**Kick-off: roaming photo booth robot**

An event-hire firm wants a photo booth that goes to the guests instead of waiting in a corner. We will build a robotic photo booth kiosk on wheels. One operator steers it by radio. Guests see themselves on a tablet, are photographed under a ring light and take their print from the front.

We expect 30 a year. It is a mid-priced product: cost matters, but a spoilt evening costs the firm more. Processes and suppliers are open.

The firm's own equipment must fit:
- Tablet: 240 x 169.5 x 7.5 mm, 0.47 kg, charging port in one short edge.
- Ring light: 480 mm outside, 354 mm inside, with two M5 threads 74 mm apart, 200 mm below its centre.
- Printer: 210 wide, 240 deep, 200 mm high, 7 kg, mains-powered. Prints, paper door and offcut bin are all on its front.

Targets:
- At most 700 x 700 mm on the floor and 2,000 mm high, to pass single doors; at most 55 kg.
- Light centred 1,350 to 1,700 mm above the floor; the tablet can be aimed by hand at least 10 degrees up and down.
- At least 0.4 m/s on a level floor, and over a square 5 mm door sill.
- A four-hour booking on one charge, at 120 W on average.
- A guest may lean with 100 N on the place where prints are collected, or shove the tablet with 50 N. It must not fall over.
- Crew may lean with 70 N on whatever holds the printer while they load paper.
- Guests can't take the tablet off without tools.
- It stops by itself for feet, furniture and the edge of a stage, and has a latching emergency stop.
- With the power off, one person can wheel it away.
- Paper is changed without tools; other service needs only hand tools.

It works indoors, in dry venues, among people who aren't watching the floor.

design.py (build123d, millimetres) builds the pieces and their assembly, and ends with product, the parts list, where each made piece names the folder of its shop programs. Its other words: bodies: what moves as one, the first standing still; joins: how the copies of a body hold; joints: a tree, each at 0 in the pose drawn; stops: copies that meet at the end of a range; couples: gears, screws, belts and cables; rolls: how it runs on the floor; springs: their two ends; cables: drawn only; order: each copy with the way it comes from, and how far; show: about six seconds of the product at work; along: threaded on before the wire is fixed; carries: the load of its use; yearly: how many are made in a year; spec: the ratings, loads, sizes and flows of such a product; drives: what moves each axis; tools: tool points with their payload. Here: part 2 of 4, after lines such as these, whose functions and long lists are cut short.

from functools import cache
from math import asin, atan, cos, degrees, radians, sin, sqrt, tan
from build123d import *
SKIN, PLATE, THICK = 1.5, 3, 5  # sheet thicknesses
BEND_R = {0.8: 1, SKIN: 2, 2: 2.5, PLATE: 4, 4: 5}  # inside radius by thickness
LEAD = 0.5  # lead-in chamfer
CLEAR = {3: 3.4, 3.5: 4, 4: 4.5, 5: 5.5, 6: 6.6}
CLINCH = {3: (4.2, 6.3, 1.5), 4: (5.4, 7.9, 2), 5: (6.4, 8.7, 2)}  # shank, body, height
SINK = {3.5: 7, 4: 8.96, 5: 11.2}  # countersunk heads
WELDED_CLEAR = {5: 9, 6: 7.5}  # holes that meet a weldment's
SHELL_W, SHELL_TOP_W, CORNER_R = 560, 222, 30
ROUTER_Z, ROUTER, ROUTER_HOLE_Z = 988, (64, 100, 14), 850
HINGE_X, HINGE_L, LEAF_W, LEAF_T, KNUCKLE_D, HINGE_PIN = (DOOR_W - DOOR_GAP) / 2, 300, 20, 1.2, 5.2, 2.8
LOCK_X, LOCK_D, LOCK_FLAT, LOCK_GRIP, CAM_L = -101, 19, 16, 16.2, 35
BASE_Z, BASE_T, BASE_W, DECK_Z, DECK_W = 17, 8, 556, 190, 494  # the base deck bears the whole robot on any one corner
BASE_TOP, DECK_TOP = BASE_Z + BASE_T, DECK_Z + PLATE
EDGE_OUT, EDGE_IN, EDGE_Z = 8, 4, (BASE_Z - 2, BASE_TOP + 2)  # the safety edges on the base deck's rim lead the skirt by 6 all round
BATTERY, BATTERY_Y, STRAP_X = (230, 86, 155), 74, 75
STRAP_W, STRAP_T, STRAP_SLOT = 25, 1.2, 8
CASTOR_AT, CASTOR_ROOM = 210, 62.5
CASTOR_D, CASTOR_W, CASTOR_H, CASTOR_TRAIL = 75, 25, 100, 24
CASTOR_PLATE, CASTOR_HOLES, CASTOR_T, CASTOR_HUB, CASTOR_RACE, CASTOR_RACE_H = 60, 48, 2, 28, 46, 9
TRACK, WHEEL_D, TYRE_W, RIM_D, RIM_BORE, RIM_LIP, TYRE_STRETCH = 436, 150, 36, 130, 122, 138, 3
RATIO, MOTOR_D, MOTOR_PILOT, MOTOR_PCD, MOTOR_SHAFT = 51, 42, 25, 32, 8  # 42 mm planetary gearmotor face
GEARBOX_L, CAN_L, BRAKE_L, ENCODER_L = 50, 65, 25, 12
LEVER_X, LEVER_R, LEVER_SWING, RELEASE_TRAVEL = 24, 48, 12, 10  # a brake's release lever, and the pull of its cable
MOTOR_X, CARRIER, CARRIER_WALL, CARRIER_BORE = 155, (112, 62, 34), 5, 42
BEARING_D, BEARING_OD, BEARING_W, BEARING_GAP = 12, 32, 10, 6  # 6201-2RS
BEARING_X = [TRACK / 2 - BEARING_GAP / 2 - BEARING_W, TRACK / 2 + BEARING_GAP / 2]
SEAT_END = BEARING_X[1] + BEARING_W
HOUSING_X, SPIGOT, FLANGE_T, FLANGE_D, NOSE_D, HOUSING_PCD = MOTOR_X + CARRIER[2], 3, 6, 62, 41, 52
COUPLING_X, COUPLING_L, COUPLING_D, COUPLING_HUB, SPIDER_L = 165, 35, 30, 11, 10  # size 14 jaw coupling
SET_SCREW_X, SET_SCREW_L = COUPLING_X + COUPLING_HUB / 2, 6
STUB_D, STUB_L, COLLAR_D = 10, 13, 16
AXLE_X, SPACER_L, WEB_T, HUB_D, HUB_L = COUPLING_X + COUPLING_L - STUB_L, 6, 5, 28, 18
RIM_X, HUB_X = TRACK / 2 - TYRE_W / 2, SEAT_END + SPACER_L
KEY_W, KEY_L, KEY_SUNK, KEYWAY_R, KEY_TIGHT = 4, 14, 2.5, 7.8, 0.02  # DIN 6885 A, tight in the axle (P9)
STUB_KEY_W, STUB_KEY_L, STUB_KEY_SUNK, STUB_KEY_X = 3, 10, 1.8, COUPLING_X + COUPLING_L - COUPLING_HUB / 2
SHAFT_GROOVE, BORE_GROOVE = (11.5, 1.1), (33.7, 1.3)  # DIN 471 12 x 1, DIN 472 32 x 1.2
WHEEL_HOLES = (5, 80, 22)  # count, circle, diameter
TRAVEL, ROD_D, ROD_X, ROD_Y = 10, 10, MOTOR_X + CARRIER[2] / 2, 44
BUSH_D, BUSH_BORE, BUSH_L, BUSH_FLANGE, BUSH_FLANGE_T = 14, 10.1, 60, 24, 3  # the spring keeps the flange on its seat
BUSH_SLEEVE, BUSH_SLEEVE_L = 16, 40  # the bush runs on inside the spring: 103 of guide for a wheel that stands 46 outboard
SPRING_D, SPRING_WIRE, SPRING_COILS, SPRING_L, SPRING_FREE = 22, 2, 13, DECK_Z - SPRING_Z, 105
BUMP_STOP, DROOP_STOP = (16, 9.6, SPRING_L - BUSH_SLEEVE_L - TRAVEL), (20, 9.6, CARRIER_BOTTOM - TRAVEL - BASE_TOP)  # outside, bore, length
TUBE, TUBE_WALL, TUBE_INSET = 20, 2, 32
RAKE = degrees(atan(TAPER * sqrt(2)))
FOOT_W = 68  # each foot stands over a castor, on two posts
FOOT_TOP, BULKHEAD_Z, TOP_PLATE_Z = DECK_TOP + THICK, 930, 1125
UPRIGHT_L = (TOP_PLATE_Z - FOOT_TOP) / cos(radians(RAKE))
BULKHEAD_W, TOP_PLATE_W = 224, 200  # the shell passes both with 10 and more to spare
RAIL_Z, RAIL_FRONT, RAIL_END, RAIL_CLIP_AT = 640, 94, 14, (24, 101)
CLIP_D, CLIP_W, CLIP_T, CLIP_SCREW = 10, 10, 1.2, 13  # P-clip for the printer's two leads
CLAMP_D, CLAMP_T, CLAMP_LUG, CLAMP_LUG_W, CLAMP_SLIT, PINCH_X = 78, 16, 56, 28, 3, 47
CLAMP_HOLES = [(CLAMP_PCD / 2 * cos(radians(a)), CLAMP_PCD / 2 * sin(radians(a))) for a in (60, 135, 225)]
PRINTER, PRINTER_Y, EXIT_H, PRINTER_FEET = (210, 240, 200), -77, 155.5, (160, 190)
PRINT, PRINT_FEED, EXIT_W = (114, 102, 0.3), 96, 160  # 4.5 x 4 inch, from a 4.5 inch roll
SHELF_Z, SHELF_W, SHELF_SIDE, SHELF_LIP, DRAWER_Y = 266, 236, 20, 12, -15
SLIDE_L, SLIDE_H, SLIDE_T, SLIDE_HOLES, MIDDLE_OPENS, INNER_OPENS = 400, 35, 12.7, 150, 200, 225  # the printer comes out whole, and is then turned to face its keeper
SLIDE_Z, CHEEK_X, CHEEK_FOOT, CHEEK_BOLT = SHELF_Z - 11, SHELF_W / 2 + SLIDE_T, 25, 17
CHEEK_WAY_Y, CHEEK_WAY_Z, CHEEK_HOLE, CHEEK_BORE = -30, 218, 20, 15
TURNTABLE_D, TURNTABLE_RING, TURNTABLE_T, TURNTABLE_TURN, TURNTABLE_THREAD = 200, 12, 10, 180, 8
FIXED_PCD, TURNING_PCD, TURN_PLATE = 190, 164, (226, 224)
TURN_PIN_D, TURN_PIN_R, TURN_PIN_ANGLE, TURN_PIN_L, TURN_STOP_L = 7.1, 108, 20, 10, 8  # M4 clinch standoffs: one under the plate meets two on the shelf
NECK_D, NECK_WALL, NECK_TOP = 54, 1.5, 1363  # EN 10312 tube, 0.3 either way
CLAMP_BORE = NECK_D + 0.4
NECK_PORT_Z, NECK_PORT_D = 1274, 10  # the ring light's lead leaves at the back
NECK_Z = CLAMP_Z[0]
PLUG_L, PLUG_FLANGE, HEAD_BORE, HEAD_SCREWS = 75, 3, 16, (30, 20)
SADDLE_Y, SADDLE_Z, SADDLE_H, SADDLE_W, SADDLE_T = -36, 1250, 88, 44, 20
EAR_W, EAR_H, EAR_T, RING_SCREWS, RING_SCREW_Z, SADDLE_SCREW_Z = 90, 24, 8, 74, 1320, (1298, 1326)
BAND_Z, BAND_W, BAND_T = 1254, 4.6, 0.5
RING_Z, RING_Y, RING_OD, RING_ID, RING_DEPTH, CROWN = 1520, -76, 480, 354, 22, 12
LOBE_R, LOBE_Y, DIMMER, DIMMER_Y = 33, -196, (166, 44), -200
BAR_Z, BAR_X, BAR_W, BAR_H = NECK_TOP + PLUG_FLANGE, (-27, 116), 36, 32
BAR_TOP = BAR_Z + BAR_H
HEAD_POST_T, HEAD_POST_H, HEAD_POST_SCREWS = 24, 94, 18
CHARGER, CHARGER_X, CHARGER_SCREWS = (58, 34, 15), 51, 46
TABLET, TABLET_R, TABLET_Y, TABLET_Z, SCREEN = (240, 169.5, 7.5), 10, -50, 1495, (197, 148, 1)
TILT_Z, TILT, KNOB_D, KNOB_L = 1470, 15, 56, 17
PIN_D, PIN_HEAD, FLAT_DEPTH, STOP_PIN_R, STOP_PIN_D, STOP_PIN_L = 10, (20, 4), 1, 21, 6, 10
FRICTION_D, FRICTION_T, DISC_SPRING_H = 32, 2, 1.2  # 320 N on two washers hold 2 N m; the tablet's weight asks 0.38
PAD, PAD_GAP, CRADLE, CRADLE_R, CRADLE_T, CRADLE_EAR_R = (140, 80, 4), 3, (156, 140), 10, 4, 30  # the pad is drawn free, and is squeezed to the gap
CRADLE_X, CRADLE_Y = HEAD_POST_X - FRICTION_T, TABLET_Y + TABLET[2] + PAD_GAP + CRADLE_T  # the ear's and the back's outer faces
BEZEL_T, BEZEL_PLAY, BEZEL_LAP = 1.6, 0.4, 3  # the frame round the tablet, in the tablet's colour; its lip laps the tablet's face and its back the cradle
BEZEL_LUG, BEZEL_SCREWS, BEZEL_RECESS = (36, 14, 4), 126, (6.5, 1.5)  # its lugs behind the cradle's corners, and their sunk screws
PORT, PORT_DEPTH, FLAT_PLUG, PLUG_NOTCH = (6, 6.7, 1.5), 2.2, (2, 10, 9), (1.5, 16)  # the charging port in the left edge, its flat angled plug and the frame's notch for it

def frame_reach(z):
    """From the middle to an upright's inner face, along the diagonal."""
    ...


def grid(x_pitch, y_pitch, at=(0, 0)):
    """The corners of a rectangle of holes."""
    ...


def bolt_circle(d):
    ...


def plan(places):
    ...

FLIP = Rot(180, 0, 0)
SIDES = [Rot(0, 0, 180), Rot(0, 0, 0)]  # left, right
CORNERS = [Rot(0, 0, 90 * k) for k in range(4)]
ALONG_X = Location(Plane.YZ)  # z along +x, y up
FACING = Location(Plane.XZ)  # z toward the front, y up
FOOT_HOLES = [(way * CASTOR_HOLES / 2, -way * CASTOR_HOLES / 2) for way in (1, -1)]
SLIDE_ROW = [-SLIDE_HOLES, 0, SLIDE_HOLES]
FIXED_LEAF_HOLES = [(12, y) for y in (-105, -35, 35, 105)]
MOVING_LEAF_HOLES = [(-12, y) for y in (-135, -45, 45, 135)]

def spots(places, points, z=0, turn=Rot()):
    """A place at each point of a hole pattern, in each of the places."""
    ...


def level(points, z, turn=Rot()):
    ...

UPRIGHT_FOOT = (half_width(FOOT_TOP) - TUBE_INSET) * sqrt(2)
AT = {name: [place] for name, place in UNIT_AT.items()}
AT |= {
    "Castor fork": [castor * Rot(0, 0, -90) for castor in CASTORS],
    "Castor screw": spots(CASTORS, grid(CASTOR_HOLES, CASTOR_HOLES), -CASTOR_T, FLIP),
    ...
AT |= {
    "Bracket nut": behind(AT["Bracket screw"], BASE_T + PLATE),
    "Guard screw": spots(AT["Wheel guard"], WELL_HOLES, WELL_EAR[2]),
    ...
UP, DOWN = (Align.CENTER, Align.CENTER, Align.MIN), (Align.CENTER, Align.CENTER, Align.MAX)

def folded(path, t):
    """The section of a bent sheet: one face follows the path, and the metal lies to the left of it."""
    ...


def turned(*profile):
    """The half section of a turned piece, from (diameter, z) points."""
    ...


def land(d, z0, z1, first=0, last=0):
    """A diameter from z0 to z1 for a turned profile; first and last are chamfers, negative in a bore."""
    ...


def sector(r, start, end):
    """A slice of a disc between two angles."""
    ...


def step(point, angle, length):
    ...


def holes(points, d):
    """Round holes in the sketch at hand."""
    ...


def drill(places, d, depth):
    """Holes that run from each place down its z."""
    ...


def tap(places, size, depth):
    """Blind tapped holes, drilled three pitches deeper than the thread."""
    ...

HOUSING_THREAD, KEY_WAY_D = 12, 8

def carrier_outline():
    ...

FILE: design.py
def make_wheel_carrier():
    """z runs along the axle from the gearbox's face, y is up."""
    _, height, depth = CARRIER
    with BuildPart() as carrier:
        extrude(carrier_outline(), amount=depth)
        revolve(turned((0, 0), *land(MOTOR_PILOT, 0, CARRIER_WALL, -LEAD), *land(CARRIER_BORE, CARRIER_WALL, depth, 0, -LEAD), (0, depth)), mode=Mode.SUBTRACT)
        drill(level(bolt_circle(MOTOR_PCD), CARRIER_WALL), CLEAR[4], CARRIER_WALL)
        tap(level(bolt_circle(HOUSING_PCD), depth), 5, HOUSING_THREAD)
        top = Pos(0, height / 2, 0) * Rot(-90, 0, 0)
        with Locations(*[Pos(x, 0, ROD_X - MOTOR_X) * top for x in (-ROD_Y, ROD_Y)]):
            CounterSinkHole(BUSH_D / 2, BUSH_D / 2 + LEAD, height, 90)
        drill([Pos(0, 0, SET_SCREW_X - MOTOR_X) * top], KEY_WAY_D, height / 2)  # way in for the coupling's set screw
    return carrier.part


BUSH_TOP = BUSH_FLANGE_T + BUSH_SLEEVE_L
BUSH_OUTSIDE = [*land(BUSH_D + 0.04, -BUSH_L, 0, LEAD), *land(BUSH_FLANGE, 0, BUSH_FLANGE_T), *land(BUSH_SLEEVE, BUSH_FLANGE_T, BUSH_TOP, 0, LEAD)]
HOUSING_L = SEAT_END + 4 - HOUSING_X
HOUSING_OUTSIDE = [*land(CARRIER_BORE - 0.04, -SPIGOT, 0, LEAD), *land(FLANGE_D, 0, FLANGE_T), *land(NOSE_D, FLANGE_T, HOUSING_L, 0, LEAD)]
SHOULDER = (BEARING_X[0] - 3 - HOUSING_X, BEARING_X[0] - HOUSING_X)
HOUSING_INSIDE = [*land(COUPLING_D + 3, -SPIGOT, SHOULDER[0]), *land(27, *SHOULDER), *land(BEARING_OD + 0.01, SHOULDER[1], HOUSING_L, 0, -LEAD)]  # H7: the outer rings slide in
AXLE_L, AXLE_GROOVE = HUB_X + HUB_L + 4 - AXLE_X, HUB_X + HUB_L - AXLE_X
AXLE_OUTSIDE = [
    *land(STUB_D + 0.025, 0, STUB_L, LEAD), *land(COLLAR_D, STUB_L, BEARING_X[0] - AXLE_X),
    *land(BEARING_D + 0.01, BEARING_X[0] - AXLE_X, SEAT_END - AXLE_X), *land(BEARING_D - 0.03, SEAT_END - AXLE_X + 1, AXLE_L, 0, LEAD),
]
KEYWAYS = [  # station on the axle, its diameter there, and the key's width, length and depth
    (AXLE_GROOVE - HUB_L / 2, BEARING_D, KEY_W, KEY_L, KEY_SUNK), (STUB_KEY_X - AXLE_X, STUB_D, STUB_KEY_W, STUB_KEY_L, STUB_KEY_SUNK),
]
CUP_DEPTH, WHEEL_L = HUB_X - RIM_X, HUB_X + HUB_L - RIM_X
WHEEL_OUTSIDE = [*land(RIM_D, 0, TYRE_W, 1), *land(RIM_LIP, TYRE_W, CUP_DEPTH + WEB_T, 0, 1), *land(HUB_D, CUP_DEPTH + WEB_T, WHEEL_L, 0, 1)]
WHEEL_INSIDE = [*land(RIM_BORE, 0, CUP_DEPTH, -LEAD), *land(BEARING_D, CUP_DEPTH, WHEEL_L)]
BEARING_SPACER, WHEEL_SPACER = (BEARING_OD - 0.1, 27, BEARING_GAP - 0.1), (17, BEARING_D + 0.1, SPACER_L - 0.2)  # outside, bore, length: short, so the circlips go in
INNER_SPACER = (*WHEEL_SPACER[:2], BEARING_GAP)  # the second bearing is pressed home on it, by its inner ring


def make_guide_bush():
    with BuildPart() as bush:
        revolve(turned(*BUSH_OUTSIDE, *land(BUSH_BORE, BUSH_TOP, -BUSH_L, 0, -LEAD)))
    return bush.part


def make_bearing_housing():
    with BuildPart() as housing:
        revolve(turned(*HOUSING_OUTSIDE, *reversed(HOUSING_INSIDE)))
        with Locations((0, 0, SEAT_END - HOUSING_X)):
            Cylinder(BORE_GROOVE[0] / 2, BORE_GROOVE[1], align=UP, mode=Mode.SUBTRACT)
        drill(level(bolt_circle(HOUSING_PCD), FLANGE_T), CLEAR[5], FLANGE_T)
    return housing.part


def make_axle():
    with BuildPart() as axle:
        revolve(turned((0, 0), *AXLE_OUTSIDE, (0, AXLE_L)))
        groove = (AXLE_GROOVE, AXLE_GROOVE + SHAFT_GROOVE[1])
        revolve(turned(*land(SHAFT_GROOVE[0], *groove), *land(COLLAR_D, *reversed(groove))), mode=Mode.SUBTRACT)
        for station, d, width, length, depth in KEYWAYS:
            with BuildSketch(Plane.XZ.offset(depth - d / 2)):
                with Locations((0, station)):
                    SlotOverall(length, width - KEY_TIGHT, rotation=90)
            extrude(amount=-width, mode=Mode.SUBTRACT)
    return axle.part


def make_wheel():
    count, circle, d = WHEEL_HOLES
    with BuildPart() as wheel:
        revolve(turned(*WHEEL_OUTSIDE, *reversed(WHEEL_INSIDE)))
        with BuildSketch():
            with PolarLocations(circle / 2, count):
                Circle(d / 2)
            Rectangle(KEYWAY_R, KEY_W, align=(Align.MIN, Align.CENTER))
        extrude(amount=WHEEL_L, mode=Mode.SUBTRACT)
    return wheel.part


def sleeve(outside, bore, length):
    return turned(*land(outside, 0, length), *land(bore, length, 0))


def make_bearing_spacer():
    with BuildPart() as spacer:
        revolve(sleeve(*BEARING_SPACER))
    return spacer.part


def make_inner_spacer():
    with BuildPart() as spacer:
        revolve(sleeve(*INNER_SPACER))
    return spacer.part


def make_wheel_spacer():
    with BuildPart() as spacer:
        revolve(sleeve(*WHEEL_SPACER))
    return spacer.part


def make_spring():
    with BuildPart() as spring:
        revolve(sleeve(SPRING_D, SPRING_D - 2 * SPRING_WIRE, SPRING_L))
    return spring.part


def make_bump_stop():
    with BuildPart() as stop:
        revolve(sleeve(*BUMP_STOP))
    return stop.part


def make_droop_stop():
    with BuildPart() as stop:
        revolve(sleeve(*DROOP_STOP))
    return stop.part


# ---------------------------------------------------------------- frame and drawer
BULKHEAD_WINDOWS = [((80, 0), (36, 90)), ((0, -78), (76, 42)), ((0, 76), (46, 44))]


def make_upright():
    with BuildPart() as upright:
        with BuildSketch(Plane.XY.offset(-TUBE)):
            Rectangle(TUBE, TUBE)
            Rectangle(TUBE - 2 * TUBE_WALL, TUBE - 2 * TUBE_WALL, mode=Mode.SUBTRACT)
        extrude(amount=UPRIGHT_L + 2 * TUBE)
        split(bisect_by=Plane(Rot(0, RAKE, 0)), keep=Keep.TOP)
        split(bisect_by=Plane(Pos(0, 0, UPRIGHT_L) * Rot(0, RAKE, 0)), keep=Keep.BOTTOM)
    return upright.part


def make_frame_foot():
    with BuildPart() as foot:
        with BuildSketch() as outline:
            Rectangle(FOOT_W, FOOT_W)
            corners = outline.vertices().sort_by_distance((FOOT_W, FOOT_W, 0))
            fillet(corners[1:], 8)
            fillet(outline.vertices().sort_by_distance((FOOT_W, FOOT_W, 0))[0], 24)
            holes(FOOT_HOLES, WELDED_CLEAR[6])
            holes([(UPRIGHT_FOOT / sqrt(2) - CASTOR_AT,) * 2], 6)  # vents the tube
        extrude(amount=THICK)
    return foot.part


def make_bulkhead():
    reach = frame_reach(BULKHEAD_Z + PLATE)
    with BuildPart() as bulkhead:
        with BuildSketch():
            Rectangle(BULKHEAD_W, BULKHEAD_W)
            Rectangle(2 * reach, 2 * reach, rotation=45, mode=Mode.INTERSECT)
            Circle(NECK_D / 2 - 5, mode=Mode.SUBTRACT)  # the neck stands on this rim
            holes(CLAMP_HOLES, WELDED_CLEAR[5])  # the lower clamp finds its place on the neck before it is screwed down
            holes(plan(AT["Bulkhead nut"] + AT["Server nut"]), CLINCH[4][0])
            for at, size in BULKHEAD_WINDOWS:
                with Locations(at):
                    RectangleRounded(*size, 8, mode=Mode.SUBTRACT)
        extrude(amount=PLATE)
    return bulkhead.part


def make_cross_rail():
    """It lies between the inner faces of the rear uprights, under the door's head."""
    corner = frame_reach(RAIL_Z + PLATE) / sqrt(2)
    inner, outer = (step((corner, corner), angle, RAIL_END / 2) for angle in (135, -45))
    half = [(outer[0] - outer[1] + RAIL_FRONT, RAIL_FRONT), outer, inner]
    with BuildPart() as rail:
        with BuildSketch():
            Polygon(*half, *[(-x, y) for x, y in reversed(half)], align=None)
            holes(plan(AT["Rail nut"]), CLINCH[4][0])
        extrude(amount=PLATE)
    return rail.part


def make_top_plate():
    with BuildPart() as plate:
        with BuildSketch():
            RectangleRounded(TOP_PLATE_W, TOP_PLATE_W, 20)
            Circle(NECK_D / 2 + 0.5, mode=Mode.SUBTRACT)
            with PolarLocations(68, 4):
                RectangleRounded(40, 72, 10, mode=Mode.SUBTRACT)
        extrude(amount=THICK)
        with Locations(*level(CLAMP_HOLES, THICK)):
            CounterSinkHole(CLEAR[5] / 2, SINK[5] / 2, THICK, 90)
    return plate.part


def clamp_outline():
    with BuildSketch() as outline:
        Circle(CLAMP_D / 2)
        Rectangle(CLAMP_LUG, CLAMP_LUG_W, align=(Align.MIN, Align.CENTER))
        fillet(outline.vertices().filter_by_position(Axis.X, NECK_D / 2, CLAMP_D / 2), 6)
        with Locations((-CLAMP_D / 2, 0)):  # a flat for the pin screw's head
            Rectangle(2, CLAMP_D, mode=Mode.SUBTRACT)
    return outline.sketch


def make_neck_clamp():
    side = Pos(PINCH_X, -CLAMP_LUG_W / 2, CLAMP_T / 2) * Rot(90, 0, 0)
    with BuildPart() as clamp:
        extrude(clamp_outline(), amount=CLAMP_T)
        with Locations((0, 0, CLAMP_T)):
            CounterSinkHole(CLAMP_BORE / 2, CLAMP_BORE / 2 + LEAD, CLAMP_T, 90)
        with Locations((CLAMP_LUG / 2 + 1, 0)):
            Box(CLAMP_LUG, CLAMP_SLIT, CLAMP_T, align=UP, mode=Mode.SUBTRACT)
        drill(level(CLAMP_HOLES, CLAMP_T), 5, CLAMP_T)
        drill([side], CLEAR[6], CLAMP_LUG_W / 2)
        drill([side], 6, CLAMP_LUG_W)
        drill([Pos(-CLAMP_D / 2, 0, CLAMP_T / 2) * Rot(0, -90, 0)], 5, CLAMP_D / 2)
    return clamp.part

def make_slide_cheek():
    slide = SLIDE_Z - DECK_TOP
    with BuildPart() as cheek:
        extrude(Plane.XZ * folded([(0, slide + SLIDE_H / 2), (0, 0), (CHEEK_FOOT, 0)], PLATE), amount=SLIDE_L / 2, both=True)
        with BuildSketch(Plane.YZ):
            with Locations(*[(y, slide) for y in SLIDE_ROW]):
                Circle(CLEAR[4] / 2)
            with Locations((CHEEK_WAY_Y, CHEEK_WAY_Z - DECK_TOP)):  # the leads pass through a grommet here
                Circle(CHEEK_HOLE / 2)
            with Locations(*[(y, 29) for y in (-118, 58)]):
                SlotOverall(120, 24)
        extrude(amount=PLATE, mode=Mode.SUBTRACT)
        drill(level([(CHEEK_BOLT, y) for y in SLIDE_ROW], PLATE), CLEAR[5], PLATE)
    return cheek.part


def make_printer_shelf():
    """A lip folded down across its rear end stiffens the finger pull, where a hand leans."""
    side, printer_y, room = SHELF_W / 2, PRINTER_Y - DRAWER_Y, 2 * SKIN + BEND_R[SKIN]
    end = SLIDE_L / 2 + room
    with BuildPart() as shelf:
        extrude(Plane.XZ * folded([(side, -SHELF_SIDE), (side, 0), (-side, 0), (-side, -SHELF_SIDE)], SKIN), amount=SLIDE_L / 2, both=True)
        extrude(Plane.YZ * folded([(end, -SHELF_LIP), (end, 0), (0, 0)], SKIN), amount=side - room, both=True)
        with BuildSketch():
            with Locations((0, printer_y)):
                Circle(TURNTABLE_D / 2 - 2 * TURNTABLE_RING)
            with Locations(*[(x, y + printer_y) for x, y in bolt_circle(FIXED_PCD)]):
                Circle(CLEAR[4] / 2)
            with Locations(*[(x, y - DRAWER_Y) for x, y in plan(AT["Turn stop"])]):
                Circle(TURN_PIN_D / 2)
            with Locations((0, 100)):
                RectangleRounded(170, 80, 10)
            with Locations((0, SLIDE_L / 2 - 22)):  # finger pull
                SlotOverall(90, 20)
        extrude(amount=-SKIN, mode=Mode.SUBTRACT)
        drill([Pos(side, y, SLIDE_Z - SHELF_Z) * ALONG_X for y in SLIDE_ROW], CLEAR[4], SHELF_W)
    return shelf.part


def make_turn_plate():
    with BuildPart() as plate:
        with BuildSketch():
            RectangleRounded(*TURN_PLATE, 20)
            Circle(TURNTABLE_D / 2 - 2 * TURNTABLE_RING - 4, mode=Mode.SUBTRACT)
            holes(grid(*PRINTER_FEET), 17.5)  # the printer's feet drop into these
            holes([step((0, 0), TURN_PIN_ANGLE, TURN_PIN_R)], TURN_PIN_D)
            with GridLocations(PRINTER[0] + 2, 0, 2, 1):
                SlotOverall(STRAP_W + 5, 3, rotation=90, mode=Mode.SUBTRACT)
        extrude(amount=PLATE)
        with Locations(*level(bolt_circle(TURNING_PCD), PLATE)):
            CounterSinkHole(CLEAR[4] / 2, SINK[4] / 2, PLATE, 90)
    return plate.part


# ---------------------------------------------------------------- neck and head
NECK_HOLES = [  # angle round the tube, height, diameter
    (180, NECK_Z + CLAMP_T / 2, 5.8), *[(270, z, CLEAR[5]) for z in SADDLE_SCREW_Z], (90, NECK_PORT_Z, NECK_PORT_D),
]
PLUG_D, PLUG_THREAD = NECK_D - 2 * NECK_WALL - 0.7, 10  # it enters the narrowest tube; the saddle's screws draw it against the wall
PLUG_OUTSIDE = [*land(PLUG_D, -PLUG_L, 0, 1), *land(NECK_D, 0, PLUG_FLANGE)]
PIN_SHANK, PIN_L = 36, 52  # the shank ends 1.2 inside the keyed washer, which leaves the knob that much to take up
PIN_OUTSIDE = [*land(PIN_HEAD[0], -PIN_HEAD[1], 0, LEAD), *land(PIN_D - 0.04, 0, PIN_SHANK, 0, LEAD), *land(8, PIN_SHANK, PIN_L, 0, 0.8)]
PIN_RELIEF = (6.2, 2.5)
KNOB_OUTSIDE = [*land(20, 0, 1), *land(KNOB_D, 1, KNOB_L, 1, 2)]
FRICTION_WASHER = (FRICTION_D, PIN_D + 0.2, FRICTION_T)
HEAD_POST_THREAD, CHARGER_THREAD, STOP_PIN_THREAD = 10, 7, 12


def make_neck():
    with BuildPart() as neck:
        revolve(sleeve(NECK_D, NECK_D - 2 * NECK_WALL, NECK_TOP - NECK_Z))
        for angle, z, d in NECK_HOLES:
            drill([Rot(0, 0, angle) * Pos(NECK_D / 2, 0, z - NECK_Z) * ALONG_X], d, NECK_D / 2)
    return neck.part


def make_neck_plug():
    with BuildPart() as plug:
        revolve(turned(*PLUG_OUTSIDE, *land(HEAD_BORE, PLUG_FLANGE, -PLUG_L)))
        tap(level(grid(*HEAD_SCREWS), PLUG_FLANGE), 5, PLUG_THREAD)
        drill([Pos(0, -NECK_D / 2, z - NECK_TOP) * FACING for z in SADDLE_SCREW_Z], 5, NECK_D / 2)
    return plug.part


def saddle_outline():
    with BuildSketch() as outline:
        with Locations((0, SADDLE_H / 2)):
            Rectangle(SADDLE_W, SADDLE_H)
        with Locations((0, RING_SCREW_Z - SADDLE_Z)):
            Rectangle(EAR_W, EAR_H)
        fillet(outline.vertices().filter_by(lambda v: abs(v.X) > SADDLE_W / 2 + 1), 6)
        fillet(outline.vertices().filter_by(lambda v: abs(v.X) < SADDLE_W / 2 + 1 and 0 < v.Y < SADDLE_H), 5.5)
    return outline.sketch


def make_ring_saddle():
    """z runs forward from the face that carries the ring light, y is up."""
    with BuildPart() as saddle:
        extrude(saddle_outline(), amount=-EAR_T)
        with Locations((0, SADDLE_H / 2, 0)):
            Box(SADDLE_W, SADDLE_H, SADDLE_T, align=DOWN)
        with Locations((0, SADDLE_H / 2, SADDLE_Y)):
            Cylinder(NECK_D / 2, SADDLE_H, rotation=(90, 0, 0), mode=Mode.SUBTRACT)
        with Locations(*[(0, z - SADDLE_Z) for z in SADDLE_SCREW_Z]):
            CounterSinkHole(CLEAR[5] / 2, SINK[5] / 2, SADDLE_T, 90)
        drill([Pos(x, RING_SCREW_Z - SADDLE_Z) for x in (-RING_SCREWS / 2, RING_SCREWS / 2)], CLEAR[5], EAR_T)
    return saddle.part


def bar_outline():
    with BuildSketch() as outline:
        with Locations((sum(BAR_X) / 2, 0)):
            Rectangle(BAR_X[1] - BAR_X[0], BAR_W)
        fillet(outline.vertices().group_by(Axis.X)[0], 6)
    return outline.sketch


def make_head_bar():
    with BuildPart() as bar:
        extrude(bar_outline(), amount=BAR_H)
        drill([Pos(0, 0, BAR_H)], HEAD_BORE, BAR_H)
        drill(level(plan(AT["Bar screw"] + AT["Head post screw"]), BAR_H), CLEAR[5], BAR_H)
        tap(level(plan(AT["Charger screw"]), BAR_H), 3, CHARGER_THREAD)
    return bar.part


def head_post_outline():
    with BuildSketch() as outline:
        with Locations((0, BAR_TOP - TILT_Z)):
            Rectangle(BAR_W, HEAD_POST_H, align=(Align.CENTER, Align.MIN))
        fillet(outline.vertices().group_by(Axis.Y)[-1], 12)
    return outline.sketch


def make_head_post():
    """z runs along the tilt axis from the friction face, y is up."""
    with BuildPart() as post:
        extrude(head_post_outline(), amount=HEAD_POST_T)
        with Locations(FLIP):
            CounterSinkHole(PIN_D / 2, PIN_D / 2 + LEAD, HEAD_POST_T, 90)
        tap([Pos(0, -STOP_PIN_R) * FLIP], 5, STOP_PIN_THREAD)
        tap([Pos(x, BAR_TOP - TILT_Z, HEAD_POST_T / 2) * FACING for x in (-HEAD_POST_SCREWS / 2, HEAD_POST_SCREWS / 2)], 5, HEAD_POST_THREAD)
    return post.part


def keyed_hole():
    """For the tilt pin and its flat."""
    with BuildSketch() as hole:
        Circle(PIN_D / 2 + 0.15)
        with Locations((0, PIN_D - FLAT_DEPTH + 0.15)):
            Rectangle(PIN_D, PIN_D, mode=Mode.SUBTRACT)
    return hole.sketch


def make_keyed_washer():
    """It turns with the pin, so no friction reaches the knob to unscrew it."""
    with BuildPart() as washer:
        with BuildSketch():
            Circle(FRICTION_D / 2)
            add(keyed_hole(), mode=Mode.SUBTRACT)
        extrude(amount=CRADLE_T)
    return washer.part


def make_tablet_cradle():
    """Drawn about the tilt axis: a back whose corners carry the tablet's frame, and an ear folded to the rear."""
    corner = CRADLE_X - CRADLE_T - BEND_R[CRADLE_T]
    with BuildPart() as cradle:
        with BuildSketch(Plane.XZ.offset(-CRADLE_Y)):
            with Locations((0, TABLET_Z - TILT_Z)):
                RectangleRounded(*CRADLE, CRADLE_R)
            holes(grid(BEZEL_SCREWS, BEZEL_SCREWS, (0, TABLET_Z - TILT_Z)), CLINCH[3][0])
        extrude(amount=CRADLE_T)
        ear = folded([(corner - 20, CRADLE_Y - CRADLE_T), (CRADLE_X, CRADLE_Y - CRADLE_T), (CRADLE_X, 0)], CRADLE_T)
        extrude(ear, amount=CRADLE_EAR_R, both=True)
        with BuildSketch(Plane.YZ.offset(CRADLE_X)):
            Circle(CRADLE_EAR_R)
        extrude(amount=-CRADLE_T)
        with BuildSketch(Plane.YZ.offset(CRADLE_X)):
            add(keyed_hole())
            play = degrees(0.4 / STOP_PIN_R)
            SlotArc(Edge.make_circle(STOP_PIN_R, start_angle=270 - TILT + play, end_angle=270 + TILT - play), STOP_PIN_D + 0.8)
        extrude(amount=-CRADLE_T, mode=Mode.SUBTRACT)
    return cradle.part


def grown(size, radius, by, z):
    """A rounded rectangle at that height, larger by so much all round."""
    with BuildSketch(Plane.XY.offset(z)) as outline:
        RectangleRounded(size[0] + 2 * by, size[1] + 2 * by, radius + by)
    return outline.sketch


def make_tablet_frame():
    """One of two like halves, drawn from the middle of the tablet's face: a pocket that slides over the tablet's end, and two lugs that slide over the cradle's corners."""
    (lug_w, lug_lap, lug_t), seat = BEZEL_LUG, TABLET_Y - CRADLE_Y
    pocket, groove, rim, edge = TABLET[2] + BEZEL_PLAY, CRADLE_T + BEZEL_PLAY, TABLET[1] / 2 + BEZEL_PLAY + BEZEL_T, CRADLE[1] / 2
    back, lug_x = seat + groove, (BEZEL_SCREWS - lug_w) / 2
    with BuildPart() as frame:
        extrude(grown(TABLET, TABLET_R, BEZEL_PLAY + BEZEL_T, back), amount=BEZEL_T - back)
        fillet(frame.edges().group_by(Axis.Z)[-1], 1.2)
        extrude(grown(TABLET, TABLET_R, -BEZEL_LAP, 0), amount=BEZEL_T, mode=Mode.SUBTRACT)
        extrude(grown(TABLET, TABLET_R, BEZEL_PLAY, -pocket), amount=pocket, mode=Mode.SUBTRACT)
        split(bisect_by=Plane.YZ.offset(BEZEL_PLAY))
        with BuildSketch(Plane.YZ.offset(lug_x)):  # the lugs' slope clears the charger at full tilt
            Polygon((rim, back), (edge - lug_lap, back), (edge - lug_lap, seat - lug_t), (edge + lug_t / 2, seat - lug_t), align=None)
            mirror(about=Plane.YZ)
        extrude(amount=lug_w)
        extrude(grown(CRADLE, CRADLE_R, BEZEL_PLAY, seat), amount=groove, mode=Mode.SUBTRACT)
        extrude(grown(CRADLE, CRADLE_R, -BEZEL_LAP, back), amount=-back, mode=Mode.SUBTRACT)
        for x, z, across, deep in ((BEZEL_PLAY, -pocket, TABLET[1], pocket), (lug_x, seat, CRADLE[1], groove)):  # lead-ins
            with BuildSketch(Plane.YZ.offset(x)):
                with Locations((0, z + deep / 2)):
                    Rectangle(across + 2 * (BEZEL_PLAY + LEAD), deep + 2 * LEAD)
            extrude(amount=LEAD, taper=45, mode=Mode.SUBTRACT)
        with Locations(*level([(BEZEL_SCREWS / 2, way * BEZEL_SCREWS / 2) for way in (-1, 1)], seat - lug_t, FLIP)):
            CounterBoreHole(CLEAR[3] / 2, BEZEL_RECESS[0] / 2, BEZEL_RECESS[1], lug_t)
        with Locations((TABLET[0] / 2 - PLUG_NOTCH[0], 0)):
            Box(PLUG_NOTCH[0] + BEZEL_PLAY + BEZEL_T, PLUG_NOTCH[1], -back, align=(Align.MIN, Align.CENTER, Align.MAX), mode=Mode.SUBTRACT)
    return frame.part


def make_tablet_pad():
    with BuildPart() as pad:
        with BuildSketch():
            RectangleRounded(*PAD[:2], 8)
        extrude(amount=PAD[2])
    return pad.part


def make_tilt_pin():
    with BuildPart() as pin:
        revolve(turned((0, -PIN_HEAD[1]), *PIN_OUTSIDE, (0, PIN_L)))
        relief = (PIN_SHANK, PIN_SHANK + PIN_RELIEF[1])
        revolve(turned(*land(PIN_RELIEF[0], *relief), *land(PIN_D, *reversed(relief))), mode=Mode.SUBTRACT)
        with Locations((0, PIN_D - FLAT_DEPTH, 0)):
            Box(PIN_D, PIN_D, PIN_SHANK, align=UP, mode=Mode.SUBTRACT)
    return pin.part


def make_tilt_knob():
    with BuildPart() as knob:
        revolve(turned(*KNOB_OUTSIDE, *land(8, KNOB_L, 0)))
    return knob.part


def make_friction_washer():
    with BuildPart() as washer:
        revolve(sleeve(*FRICTION_WASHER))
    return washer.part


# ---------------------------------------------------------------- bought: ring light, tablet, printer
RING_OUT, RING_IN = RING_OD / 2, RING_ID / 2
LED_Z, LED_BOARD_T, RING_WALL, SKIRT_H, CLIP, DIFFUSER_RIM = -9, 1.6, 2, 4, 0.6, 3
LED_SCREWS = [step((0, 0), angle, 200) for angle in (235, 305)]
DIMMER_SCREWS = [step((0, 0), angle, 208) for angle in (250, 265, 275, 290)]
DIMMER_BACK, DIMMER_THREAD, DC_PLUG_X, DC_PLUG_L = RING_Y - SADDLE_Y, 14, 70, 20


def clip_sections():
    """The diffusers' lips, and the grooves in both walls that they clip into"""
    with BuildSketch(Plane.XZ) as sections:
        with Locations((RING_OUT - RING_WALL, -SKIRT_H), (RING_IN + RING_WALL, -SKIRT_H)):
            Rectangle(2 * CLIP, 1.5, align=(Align.CENTER, Align.MIN))
    return Rot(0, 0, 225.05) * sections.sketch


def make_ring_housing():
    outside, inside = RING_OD - 4, RING_ID + 4
    with BuildPart() as housing:
        revolve(turned(*land(outside, -RING_DEPTH, 0, 5), *land(inside, 0, -RING_DEPTH, 0, -5)))
        with Locations((0, LOBE_Y)):
            Cylinder(LOBE_R - 2, RING_DEPTH, align=DOWN)
        revolve(turned(*land(outside - 2 * RING_WALL, 2 - RING_DEPTH, 0, 4), *land(inside + 2 * RING_WALL, 0, 2 - RING_DEPTH, 0, -4)), mode=Mode.SUBTRACT)
        for rib in (inside + 24, outside - 24):  # the LED boards lie on these
            revolve(turned(*land(rib + 2, 2 - RING_DEPTH, LED_Z), *land(rib - 2, LED_Z, 2 - RING_DEPTH)))
        revolve(clip_sections(), mode=Mode.SUBTRACT)
        with Locations(*spots(CORNERS, LED_SCREWS, LED_Z)):  # bosses, with the screws that hold the boards
            Cylinder(3, LED_Z + RING_DEPTH - 1, align=DOWN)
            Cylinder(1.3, LED_BOARD_T, align=UP)
        with Locations(*spots(CORNERS, LED_SCREWS, LED_Z + LED_BOARD_T)):
            Cylinder(2.6, 1.8, align=UP)
        drill(level(DIMMER_SCREWS, RING_WALL - RING_DEPTH), 4, RING_WALL)
    return housing.part


def make_ring_dimmer():
    face = Pos(0, DIMMER_Y - DIMMER[1] / 2, (DIMMER_BACK - RING_DEPTH) / 2) * FACING
    with BuildPart() as dimmer:
        with BuildSketch(Plane.XY.offset(-RING_DEPTH)):
            with Locations((0, DIMMER_Y)):
                RectangleRounded(*DIMMER, 4)
        extrude(amount=DIMMER_BACK + RING_DEPTH)
        with Locations(Pos(-51, 0, 0) * face):  # brightness knob
            Cylinder(6, 15, align=UP)
        with Locations(Pos(DC_PLUG_X, 0, 0) * face):  # supply plug
            Cylinder(4.5, DC_PLUG_L, align=UP)
        with Locations(Pos(-52, DIMMER[1], 0) * face):  # accessory stud
            Cylinder(6, 22, align=DOWN)
        drill([Pos(x, RING_SCREW_Z - RING_Z, DIMMER_BACK) * FLIP for x in (-RING_SCREWS / 2, RING_SCREWS / 2)], 5, DIMMER_THREAD)
        with Locations(*level(DIMMER_SCREWS, RING_WALL - RING_DEPTH)):  # the screws that hold it to the housing
            Cylinder(2, RING_WALL, align=DOWN)
            Cylinder(5, 2.5, align=UP)
    return dimmer.part


def make_led_board():
    with BuildPart() as board:
        extrude(Pos(0, 0, LED_Z) * sector(RING_OUT - 6, 226, 314), amount=LED_BOARD_T)
        Cylinder(RING_IN + 6, 2 * RING_DEPTH, mode=Mode.SUBTRACT)
        drill(level(LED_SCREWS, LED_Z + LED_BOARD_T), 2.7, LED_BOARD_T)
        with Locations((0, 0, LED_Z + LED_BOARD_T)):
            for r in (192, 208.5, 225):
                with PolarLocations(r, 20, 227.5, 90):
                    Box(2.8, 3.5, 0.8, align=UP)
    return board.part


def diffuser_section(wall):
    """Across the ring: a crowned lid with a flat rim each side, and a short skirt that clips over the housing."""
    inner, outer, skirt, rim = RING_IN + wall, RING_OUT - wall, -SKIRT_H - wall, 1.5 - 0.7 * wall
    with BuildSketch(Plane.XZ) as section:
        with BuildLine():
            Polyline((inner + DIFFUSER_RIM, rim), (inner, rim), (inner, skirt), (outer, skirt), (outer, rim), (outer - DIFFUSER_RIM, rim))
            EllipticalCenterArc(((inner + outer) / 2, rim), (outer - inner) / 2 - DIFFUSER_RIM, CROWN - rim - wall, start_angle=0, arc_size=180)
        make_face()
    return Rot(0, 0, 225.05) * section.sketch


def make_diffuser():
    with BuildPart() as diffuser:
        revolve(diffuser_section(0), revolution_arc=89.9)
        revolve(Rot(0, 0, -1) * diffuser_section(2), revolution_arc=92, mode=Mode.SUBTRACT)
        revolve(clip_sections(), revolution_arc=89.9)
    return diffuser.part


def make_lobed_diffuser():
    with BuildPart() as lobe:
        with Locations((0, LOBE_Y, -SKIRT_H)):
            Cylinder(LOBE_R, CROWN + 2, align=UP)
        fillet(lobe.edges().group_by(Axis.Z)[-1], 7)
    with BuildPart() as diffuser:
        revolve(diffuser_section(0), revolution_arc=89.9)
        add(lobe.part)
        revolve(Rot(0, 0, -1) * diffuser_section(2), revolution_arc=92, mode=Mode.SUBTRACT)
        revolve(clip_sections(), revolution_arc=89.9)
        with Locations((0, LOBE_Y, 4)):
            Cylinder(LOBE_R - 2, CROWN, align=DOWN, mode=Mode.SUBTRACT)
    return diffuser.part


def make_tablet():
    width, height, thickness = TABLET
    bezel = (width + SCREEN[0]) / 4
    with BuildPart() as tablet:
        with BuildSketch():
            RectangleRounded(width, height, TABLET_R)
        extrude(amount=-thickness)
        fillet(tablet.edges().group_by(Axis.Z)[0], 4.5)
        Box(*SCREEN, align=DOWN, mode=Mode.SUBTRACT)
        drill([Pos(-bezel, 0)], 11, 0.6)  # home button
        drill([Pos(bezel, 0)], 3, 1)  # camera
        with Locations((-width / 2, 0, -PORT_DEPTH)):  # charging port
            Box(*PORT, align=(Align.MIN, Align.CENTER, Align.CENTER), mode=Mode.SUBTRACT)
    return tablet.part


def make_tablet_plug():
    with BuildPart() as plug:
        Box(*PORT[:2], PORT[2] + 0.05, align=(Align.MIN, Align.CENTER, Align.CENTER))  # the port's springs grip the tongue
        with Locations((0, 0, PORT[2])):
            Box(*FLAT_PLUG, align=(Align.MAX, Align.CENTER, Align.MAX))
    return plug.part


def make_tablet_screen():
    with BuildPart() as screen:
        Box(*SCREEN, align=DOWN)
    return screen.part


def make_charger():
    with BuildPart() as charger:
        with BuildSketch():
            RectangleRounded(*CHARGER[:2], 3)
        extrude(amount=CHARGER[2])
        chamfer(charger.edges().group_by(Axis.Z)[-1], 1)
        with Locations((0, 0, CHARGER[2])), GridLocations(CHARGER_SCREWS, 0, 2, 1):
            CounterBoreHole(CLEAR[3] / 2, 3.3, 4)
    return charger.part


def make_router():
    with BuildPart() as router:
        with BuildSketch():
            RectangleRounded(*ROUTER[:2], 9)
        extrude(amount=ROUTER[2])
        fillet(router.edges().group_by(Axis.Z)[-1], 4)
        with Locations((0, -ROUTER[1] / 2 - 9, ROUTER[2] / 2)):  # USB plug
            Box(11, 18, 6)
    return router.part


def make_band():
    with BuildPart() as band:
        for grow, mode in ((BAND_T, Mode.ADD), (0, Mode.SUBTRACT)):
            with BuildSketch():
                Circle(NECK_D / 2 + grow)
                with Locations((0, SADDLE_Y - grow)):
                    Rectangle(SADDLE_W + 2 * grow, SADDLE_T, align=(Align.CENTER, Align.MIN))
                make_hull()
            extrude(amount=BAND_W, mode=mode)
        with Locations((-NECK_D / 2 - 5.1, 0)):  # buckle and tail
            Box(10, 7, BAND_W, align=UP)
    return band.part


def make_printer():
    width, depth, height = PRINTER
    with BuildPart() as printer:
        with BuildSketch():
            RectangleRounded(width, depth, 10)
        extrude(amount=height)
        fillet(printer.edges().group_by(Axis.Z)[-1], 4)
        with GridLocations(*PRINTER_FEET, 2, 2):  # feet
            Cylinder(8, 4, align=DOWN)
        with Locations((0, -depth / 2, EXIT_H)):  # exit slit, and the paper's way behind it
            Box(EXIT_W, 16, 4, mode=Mode.SUBTRACT)
            Box(PRINT[0] + 0.4, 2 * (PRINT[1] + 10), PRINT[2] + 0.2, mode=Mode.SUBTRACT)
        with Locations((0, -depth / 2, 50)):  # grip of the offcut bin
            Box(80, 12, 14, mode=Mode.SUBTRACT)
        with Locations(*[(x, y, 130) for x in (-width / 2, width / 2) for y in range(40, 100, 10)]):  # vents
            Box(6, 4, 70, mode=Mode.SUBTRACT)
        with Locations((-60, depth / 2 + 10, 40), (60, depth / 2 + 10, 40)):  # mains and USB plugs
            Box(22, 20, 16)
    return printer.part


def make_print():
    with BuildPart() as photo:
        Box(*PRINT)
    return photo.part


def strap_loop(width, height):
    with BuildSketch() as loop:
        with Locations((0, height / 2)):
            RectangleRounded(width + 2 * STRAP_T, height + 2 * STRAP_T, STRAP_T)
            Rectangle(width, height, mode=Mode.SUBTRACT)
    return loop.sketch


def make_printer_strap():
    """Over the printer, and at each end round the plate's edge beside its slot."""
    bar = (TURN_PLATE[0] - PRINTER[0]) / 2 - STRAP_T
    with BuildSketch() as section:
        add(strap_loop(PRINTER[0], PRINTER[2] + PLATE))
        Rectangle(PRINTER[0], 4 * STRAP_T, mode=Mode.SUBTRACT)
        with GridLocations(TURN_PLATE[0] - bar, 0, 2, 1):
            add(strap_loop(bar, PLATE))
    with BuildPart() as strap:
        extrude(Plane.XZ * section.sketch, amount=STRAP_W / 2, both=True)
    return strap.part


def make_lead_clip():
    """A self-adhesive pad with a loop that is pulled tight on the leads."""
    with BuildPart() as clip:
        Box(28, 28, 2, align=UP)
        with Locations((0, 0, 2 + CLIP_D / 2)):
            Cylinder(CLIP_D / 2 + CLIP_T, CLIP_W, rotation=(90, 0, 0))
            Cylinder(CLIP_D / 2, CLIP_W, rotation=(90, 0, 0), mode=Mode.SUBTRACT)
    return clip.part


def make_rail_clip():
    with BuildPart() as clip:
        with BuildSketch():
            SlotCenterPoint((CLIP_SCREW / 2, 0), (0, 0), CLIP_W)
            holes([(CLIP_SCREW, 0)], CLEAR[4])
        extrude(amount=2 * CLIP_T)
        with Locations((0, 0, CLIP_T + CLIP_D / 2)):
            Cylinder(CLIP_D / 2 + CLIP_T, CLIP_W, rotation=(90, 0, 0))
            Cylinder(CLIP_D / 2, CLIP_W, rotation=(90, 0, 0), mode=Mode.SUBTRACT)
    return clip.part


TURNTABLE_RACE = TURNTABLE_D - 2 * TURNTABLE_RING


def make_fixed_ring():
    bore = TURNTABLE_RACE + 0.2
    with BuildPart() as ring:
        revolve(turned(*land(TURNTABLE_D, 0, TURNTABLE_T - 1), *land(bore, TURNTABLE_T - 1, 6.05), *land(bore + 5, 6.05, 3.95), *land(bore, 3.95, 0)))
        drill(level(bolt_circle(FIXED_PCD), 0, FLIP), 4, TURNTABLE_THREAD)
    return ring.part


def make_turning_ring():
    race = TURNTABLE_RACE
    with BuildPart() as ring:
        revolve(turned(*land(race, 1, 4), *land(race + 5, 4, 6), *land(race, 6, TURNTABLE_T), *land(race - 2 * TURNTABLE_RING, TURNTABLE_T, 1)))
        drill(level(bolt_circle(TURNING_PCD), TURNTABLE_T), 4, TURNTABLE_THREAD)
    return ring.part


def make_battery_strap():
    with BuildPart() as strap:
        extrude(Plane.YZ * strap_loop(BATTERY[1], BATTERY[2] + SKIN + BASE_T), amount=STRAP_W / 2, both=True)
    return strap.part


# ---------------------------------------------------------------- bought: running gear
CAN_Z, BRAKE_Z, ENCODER_Z = -GEARBOX_L - CAN_L, -GEARBOX_L - CAN_L - BRAKE_L, -GEARBOX_L - CAN_L - BRAKE_L - ENCODER_L
ROTOR_D, LEVER_Z, LEVER_W, LEVER_T, LEVER_PIN = 5, LEVER_X - MOTOR_X, 8, 2, 4


def make_gearbox():
    with BuildPart() as gearbox:
        revolve(turned(*land(MOTOR_D, -GEARBOX_L, 0), *land(MOTOR_PILOT - 0.04, 0, 2.5), *land(MOTOR_SHAFT + 0.04, 2.5, -12), *land(34, -12, -GEARBOX_L)))
        drill(level(bolt_circle(MOTOR_PCD), 0), 4, 8)
    return gearbox.part


def make_gearbox_output():
    """The planet carriers and the shaft with its key."""
    end = COUPLING_X + COUPLING_HUB + 1 - MOTOR_X
    with BuildPart() as output:
        revolve(turned((0, 15 - GEARBOX_L), *land(ROTOR_D + 0.2, 15 - GEARBOX_L, 0.2 - GEARBOX_L), *land(33, 0.2 - GEARBOX_L, -12.1), *land(MOTOR_SHAFT - 0.02, -12.1, end, 0, LEAD), (0, end)))
        with BuildSketch(Plane.XZ.offset(STUB_KEY_SUNK - MOTOR_SHAFT / 2)):
            with Locations((0, SET_SCREW_X - MOTOR_X)):
                SlotOverall(STUB_KEY_L, STUB_KEY_W, rotation=90)
        extrude(amount=-STUB_KEY_W)
    return output.part


def make_motor_stator():
    bore, front, back = ROTOR_D + 0.04, -GEARBOX_L, CAN_Z
    with BuildPart() as stator:
        revolve(turned(*land(MOTOR_D, back, front), *land(bore, front, front - 6), *land(29, front - 6, back + 6), *land(bore, back + 6, back)))
    return stator.part


def make_motor_rotor():
    """Shaft with armature, commutator, brake disc and the encoder's magnet."""
    with BuildPart() as rotor:
        revolve(turned((0, ENCODER_Z + 3), *land(ROTOR_D, ENCODER_Z + 3, 14 - GEARBOX_L), (0, 14 - GEARBOX_L)))
        for d, z, length in ((28, CAN_Z + 20, 38.9), (13, CAN_Z + 6.1, 13.9), (34, CAN_Z - 3.1, 3), (14, ENCODER_Z + 3, 3)):
            with Locations((0, 0, z)):
                Cylinder(d / 2, length, align=UP)
    return rotor.part


def make_motor_brake():
    with BuildPart() as brake:
        revolve(turned(*land(MOTOR_D, BRAKE_Z, CAN_Z, 1), *land(36, CAN_Z, CAN_Z - 3.2), *land(9, CAN_Z - 3.2, BRAKE_Z)))
        with BuildSketch(Plane.XY.offset(CAN_Z)):  # the post that the release cable's sheath bears on
            with Locations((0, MOTOR_D / 2 - 2)):
                Rectangle(10, LEVER_R + 8 - MOTOR_D / 2, align=(Align.CENTER, Align.MIN))
            holes([(0, LEVER_R)], 4)
        extrude(amount=-3)
        drill([Pos(0, 0, LEVER_Z) * side * Pos(MOTOR_D / 2, 0, 0) * ALONG_X for side in SIDES], LEVER_PIN + 0.1, 4.1)
    return brake.part


def make_brake_lever():
    """A yoke on two pins, which lift the brake's armature when it is pulled over."""
    inside = MOTOR_D / 2 + 2
    with BuildPart() as lever:
        with BuildSketch():
            Circle(inside + LEVER_T)
            Circle(inside, mode=Mode.SUBTRACT)
            with Locations((0, -LEVER_PIN)):
                Rectangle(2 * MOTOR_D, MOTOR_D, align=(Align.CENTER, Align.MAX), mode=Mode.SUBTRACT)
        extrude(amount=LEVER_W / 2, both=True)
        with Locations((0, inside + LEVER_T / 2)):
            Box(LEVER_W, LEVER_R + 3 - inside, LEVER_T, align=(Align.CENTER, Align.MIN, Align.CENTER))
        with Locations(*[side * Pos(inside + LEVER_T / 2, 0, 0) * ALONG_X for side in SIDES]):
            Cylinder(LEVER_PIN / 2, 7, align=DOWN)
    return lever.part


JAW, SPIDER_CORE = 45, 16  # degrees of a jaw or of an arm of the spider; the core's diameter


def jaws(count, first):
    with BuildSketch() as ring:
        with PolarLocations(0, count, first):
            add(sector(COUPLING_D / 2 - 0.2, -JAW / 2, JAW / 2))
        Circle(SPIDER_CORE / 2, mode=Mode.SUBTRACT)
    return ring.sketch


def coupling_hub(bore, first):
    with BuildPart() as hub:
        Cylinder(COUPLING_D / 2, COUPLING_HUB, align=UP)
        extrude(Pos(0, 0, COUPLING_HUB) * jaws(2, first), amount=(COUPLING_L + SPIDER_L) / 2 - COUPLING_HUB)
        with BuildSketch():
            Circle(bore / 2)
            Rectangle(STUB_KEY_W, bore / 2 + 1.4, align=(Align.CENTER, Align.MIN))  # DIN 6885 keyway
        extrude(amount=COUPLING_HUB, mode=Mode.SUBTRACT)
    return hub.part


def make_motor_hub():
    with BuildPart() as hub:
        add(coupling_hub(MOTOR_SHAFT, 0))
        drill([Pos(0, COUPLING_D / 2, SET_SCREW_X - COUPLING_X) * Rot(-90, 0, 0)], 4, (COUPLING_D - MOTOR_SHAFT) / 2 - 1)
    return hub.part


def make_axle_hub():
    return coupling_hub(STUB_D, 90)


def make_spider():
    with BuildPart() as spider:
        with BuildSketch():
            add(jaws(4, JAW))
            Circle(SPIDER_CORE / 2)
            Circle(STUB_D / 2 + 0.5, mode=Mode.SUBTRACT)
        extrude(amount=SPIDER_L / 2, both=True)
    return spider.part


def make_motor_encoder():
    with BuildPart() as encoder:
        revolve(turned((0, ENCODER_Z), *land(36, ENCODER_Z, BRAKE_Z, 1), *land(32, BRAKE_Z, ENCODER_Z + 2), (0, ENCODER_Z + 2)))
    return encoder.part


def make_bearing_inner():
    with BuildPart() as ring:
        revolve(turned(*land(18.4, 0, BEARING_W), *land(BEARING_D, BEARING_W, 0, -0.6, -0.6)))
    return ring.part


def make_bearing_outer():
    with BuildPart() as ring:
        revolve(turned(*land(BEARING_OD, 0, BEARING_W, 0.6, 0.6), *land(18.5, BEARING_W, 0)))
    return ring.part


def circlip(outside, bore, gap):
    with BuildSketch() as clip:
        Circle(outside / 2)
        Circle(bore / 2, mode=Mode.SUBTRACT)
        Rectangle(gap, outside, align=(Align.CENTER, Align.MAX), mode=Mode.SUBTRACT)
    return clip.sketch


def make_shaft_circlip():
    with BuildPart() as clip:
        extrude(circlip(15.1, SHAFT_GROOVE[0], 3.3), amount=1)
    return clip.part


def make_bore_circlip():
    with BuildPart() as clip:
        extrude(circlip(BORE_GROOVE[0], 27.3, 6.6), amount=1.2)
    return clip.part


def parallel_key(width, length):
    with BuildPart() as key:
        with BuildSketch():
            SlotOverall(length, width, rotation=90)
        extrude(amount=width)
    return key.part


def make_wheel_key():
    return parallel_key(KEY_W, KEY_L)


def make_stub_key():
    return parallel_key(STUB_KEY_W, STUB_KEY_L)


def make_tyre():
    with BuildPart() as tyre:
        revolve(sleeve(WHEEL_D, RIM_D - TYRE_STRETCH, TYRE_W))
        fillet(tyre.edges().filter_by(GeomType.CIRCLE).group_by(SortBy.RADIUS)[-1], 5)
    return tyre.part

CASTOR_CROWN, CASTOR_AXLE = -CASTOR_T - CASTOR_RACE_H, (-CASTOR_TRAIL, 0, CASTOR_D / 2 - CASTOR_H)


def make_castor_plate():
    race, rivet = CASTOR_CROWN + CASTOR_RACE_H / 2 + 0.1, CASTOR_CROWN - CASTOR_T - 0.2
    with BuildPart() as plate:
        with BuildSketch():
            RectangleRounded(CASTOR_PLATE, CASTOR_PLATE, 6)
            holes(grid(CASTOR_HOLES, CASTOR_HOLES), CLEAR[6])
        extrude(amount=-CASTOR_T)
        revolve(turned((0, -CASTOR_T), (CASTOR_RACE - 14, -CASTOR_T), (CASTOR_RACE - 4, race), *land(10, race, rivet), (15, rivet), (10, rivet - 2.4), (0, rivet - 2.4)))  # upper race and king pin
    return plate.part


def make_castor_fork():
    axle = Pos(CASTOR_AXLE) * Rot(90, 0, 0)
    with BuildPart() as fork:
        with BuildSketch(Plane.YZ):
            with Locations((0, CASTOR_CROWN - CASTOR_H)):
                RectangleRounded(CASTOR_HUB + 2 * CASTOR_T, 2 * CASTOR_H, 2.5 * CASTOR_T)
                RectangleRounded(CASTOR_HUB, 2 * CASTOR_H - 2 * CASTOR_T, 1.5 * CASTOR_T, mode=Mode.SUBTRACT)
        extrude(amount=CASTOR_D, both=True)
        with BuildSketch(Plane.XZ):
            with Locations((CASTOR_AXLE[0], CASTOR_AXLE[2])):
                Circle(10.4)
            with Locations((0, CASTOR_CROWN - CASTOR_RACE_H / 2)):
                Rectangle(CASTOR_RACE, CASTOR_RACE_H)
            make_hull()
        extrude(amount=CASTOR_D, both=True, mode=Mode.INTERSECT)
        with Locations((0, 0, CASTOR_CROWN)):  # lower race
            Cone(CASTOR_RACE / 2, CASTOR_RACE / 2 - 2, CASTOR_RACE_H / 2, align=UP)
            Cylinder(5.1, 2 * CASTOR_RACE_H, mode=Mode.SUBTRACT)
        with Locations(axle):
            Cylinder(4, CASTOR_HUB + 2 * CASTOR_T)
        for side in (-1, 1):  # the axle's riveted heads
            with BuildSketch(Plane(axle).offset(side * (CASTOR_HUB / 2 + CASTOR_T))):
                Circle(6.5)
            extrude(amount=side * 2.5)
    return fork.part


def make_castor_wheel():
    hub, tread = CASTOR_HUB / 2 - 0.2, CASTOR_W / 2
    half = [(8.2, hub), (18, hub), (18, 5), (50, 5), (50, tread), (CASTOR_D, tread)]
    with BuildPart() as wheel:
        revolve(turned(*half, *[(d, -z) for d, z in reversed(half)]))
        fillet(wheel.edges().filter_by(GeomType.CIRCLE).group_by(SortBy.RADIUS)[-1], 4)
    return wheel.part


SLIDE_WALL, SLIDE_BOSS, SLIDE_STOP = 1.2, 4.2, 2
MIDDLE_H, INNER_H, OUTER_TOP, MIDDLE_Z, MIDDLE_TOP, INNER_Z = 28, 21, 9, 5.4, 11.2, 6.7
FROM_START = (Align.MIN, Align.CENTER, Align.MIN)


def slide_track(start, height, low, top, runner):
    """The hollow of a rail, with a lip along each side and a stop at each end."""
    with Locations((start + SLIDE_STOP, 0, low + SLIDE_WALL)):
        Box(SLIDE_L / 2 - start - 2 * SLIDE_STOP, height - 2 * SLIDE_WALL, top - 1 - low - SLIDE_WALL, align=FROM_START, mode=Mode.SUBTRACT)
        Box(SLIDE_L, runner + 0.2, SLIDE_T, align=FROM_START, mode=Mode.SUBTRACT)


def slide_runner(start, height, low, top, track, track_top, opens):
    """A rail, with the ball cage that runs in the track round it."""
    with Locations((start, 0, low)):
        Box(SLIDE_L / 2 - start, height, top - low, align=FROM_START)
        Box(SLIDE_L / 2 - start - SLIDE_STOP - opens, track - 2 * SLIDE_WALL - 0.1, track_top - 1.05 - low, align=FROM_START)


def make_outer_slide():
    with BuildPart() as rail:
        Box(SLIDE_L, SLIDE_H, OUTER_TOP, align=UP)
        slide_track(-SLIDE_L / 2, SLIDE_H, 0, OUTER_TOP, MIDDLE_H)
        with Locations(*[(x, 0) for x in SLIDE_ROW]):
            Cylinder(4, SLIDE_BOSS, align=UP)
            Cylinder(2, SLIDE_BOSS, align=UP, mode=Mode.SUBTRACT)
    return rail.part


def make_middle_slide():
    start = SLIDE_STOP - SLIDE_L / 2
    with BuildPart() as rail:
        slide_runner(start, MIDDLE_H, MIDDLE_Z, MIDDLE_TOP, SLIDE_H, OUTER_TOP, MIDDLE_OPENS)
        slide_track(start, MIDDLE_H, MIDDLE_Z, MIDDLE_TOP, INNER_H)
    return rail.part


def make_inner_slide():
    with BuildPart() as rail:
        slide_runner(2 * SLIDE_STOP - SLIDE_L / 2, INNER_H, INNER_Z, SLIDE_T, MIDDLE_H, MIDDLE_TOP, INNER_OPENS)
        Box(2 * SLIDE_L, INNER_H - 2 * SLIDE_WALL, SLIDE_T - SLIDE_WALL, align=UP, mode=Mode.SUBTRACT)
        with Locations(*[(x, 0, SLIDE_T) for x in SLIDE_ROW]):
            Cylinder(4, SLIDE_BOSS, align=DOWN)
            Cylinder(2, SLIDE_BOSS, align=DOWN, mode=Mode.SUBTRACT)
    return rail.part


def make_safety_edge():
    """Hollow rubber with a steel clip in its foot; it follows the deck's rim round both corners, to the middle of each flank."""
    with BuildPart() as edge:
        with BuildSketch(Plane.XY.offset(EDGE_Z[0])):
            RectangleRounded(BASE_W + 2 * EDGE_OUT, BASE_W + 2 * EDGE_OUT, CORNER_R + EDGE_OUT)
        extrude(amount=EDGE_Z[1] - EDGE_Z[0])
        fillet(edge.edges().filter_by(Plane.XY), 4)
        for inset, low, high in ((EDGE_IN, *EDGE_Z), (0, BASE_Z + 0.1, BASE_TOP - 0.1)):
            with BuildSketch(Plane.XY.offset(low)):
                RectangleRounded(BASE_W - 2 * inset, BASE_W - 2 * inset, CORNER_R - inset)
            extrude(amount=high - low, mode=Mode.SUBTRACT)
        split(bisect_by=Plane.XZ.offset(-LEAD), keep=Keep.BOTTOM)
    return edge.part


# ---------------------------------------------------------------- bought: door furniture and panel parts
KNUCKLES = 15


def hinge_leaf(side, first, screw_holes):
    pitch = HINGE_L / KNUCKLES
    with BuildPart() as leaf:
        with Locations((side * (LEAF_W + KNUCKLE_D / 2 + 0.2) / 2, 0)):
            Box(LEAF_W - KNUCKLE_D / 2 - 0.2, HINGE_L, LEAF_T, align=UP)
        for k in range(first, KNUCKLES, 2):
            y = (k + 0.5) * pitch - HINGE_L / 2
            with Locations((0, y, KNUCKLE_D / 2)):
                Cylinder(KNUCKLE_D / 2, pitch - 0.2, rotation=(90, 0, 0))
            with Locations((side * KNUCKLE_D / 2, y)):
                Box(KNUCKLE_D - 1, pitch - 0.2, LEAF_T, align=UP)
        drill(level(screw_holes, LEAF_T), CLEAR[3], LEAF_T)
    return leaf.part


def make_fixed_leaf():
    with BuildPart() as leaf:
        add(hinge_leaf(1, 0, FIXED_LEAF_HOLES))
        with Locations((0, 0, KNUCKLE_D / 2)):
            Cylinder(HINGE_PIN / 2, HINGE_L - 1, rotation=(90, 0, 0))
    return leaf.part


def make_moving_leaf():
    with BuildPart() as leaf:
        add(hinge_leaf(-1, 1, MOVING_LEAF_HOLES))
        with Locations((0, 0, KNUCKLE_D / 2)):
            Cylinder(HINGE_PIN / 2 + 0.05, HINGE_L, rotation=(90, 0, 0), mode=Mode.SUBTRACT)
    return leaf.part


LOCK_L, LOCK_PLUG = LOCK_GRIP - 0.2, 13


def make_lock_barrel():
    with BuildPart() as barrel:
        Cylinder(LOCK_D / 2, LOCK_L, align=DOWN)
        Box(2 * LOCK_D, LOCK_FLAT, LOCK_L, align=DOWN, mode=Mode.INTERSECT)
        revolve(turned((0, 0), *land(23, 0, 2.5, 0, 1), (0, 2.5)))
        drill([Pos(0, 0, 2.5)], LOCK_PLUG + 0.1, 2 * LOCK_L)
        drill([Pos(0, 0, 2.5)], LOCK_PLUG + 4.1, 1.1)
        extrude(Pos(0, 0, 1.4) * sector(LOCK_PLUG / 2 + 2, -15, 105), amount=-1.1, mode=Mode.SUBTRACT)  # the plug's lug turns in this
    return barrel.part


def make_lock_plug():
    with BuildPart() as plug:
        revolve(turned((0, -LOCK_GRIP), *land(LOCK_PLUG, -LOCK_GRIP, 1.5), *land(LOCK_PLUG + 4, 1.5, 2.5), (0, 2.5)))
        extrude(Pos(0, 0, 1.5) * sector(LOCK_PLUG / 2 + 1.9, -15, 15), amount=-1.1)
        with Locations((0, 0, -LOCK_GRIP)):
            Box(7, 7, 2, align=DOWN)
        with Locations((0, 0, 2.5)):  # keyway
            Box(2, 7.5, 14, align=DOWN, mode=Mode.SUBTRACT)
    return plug.part
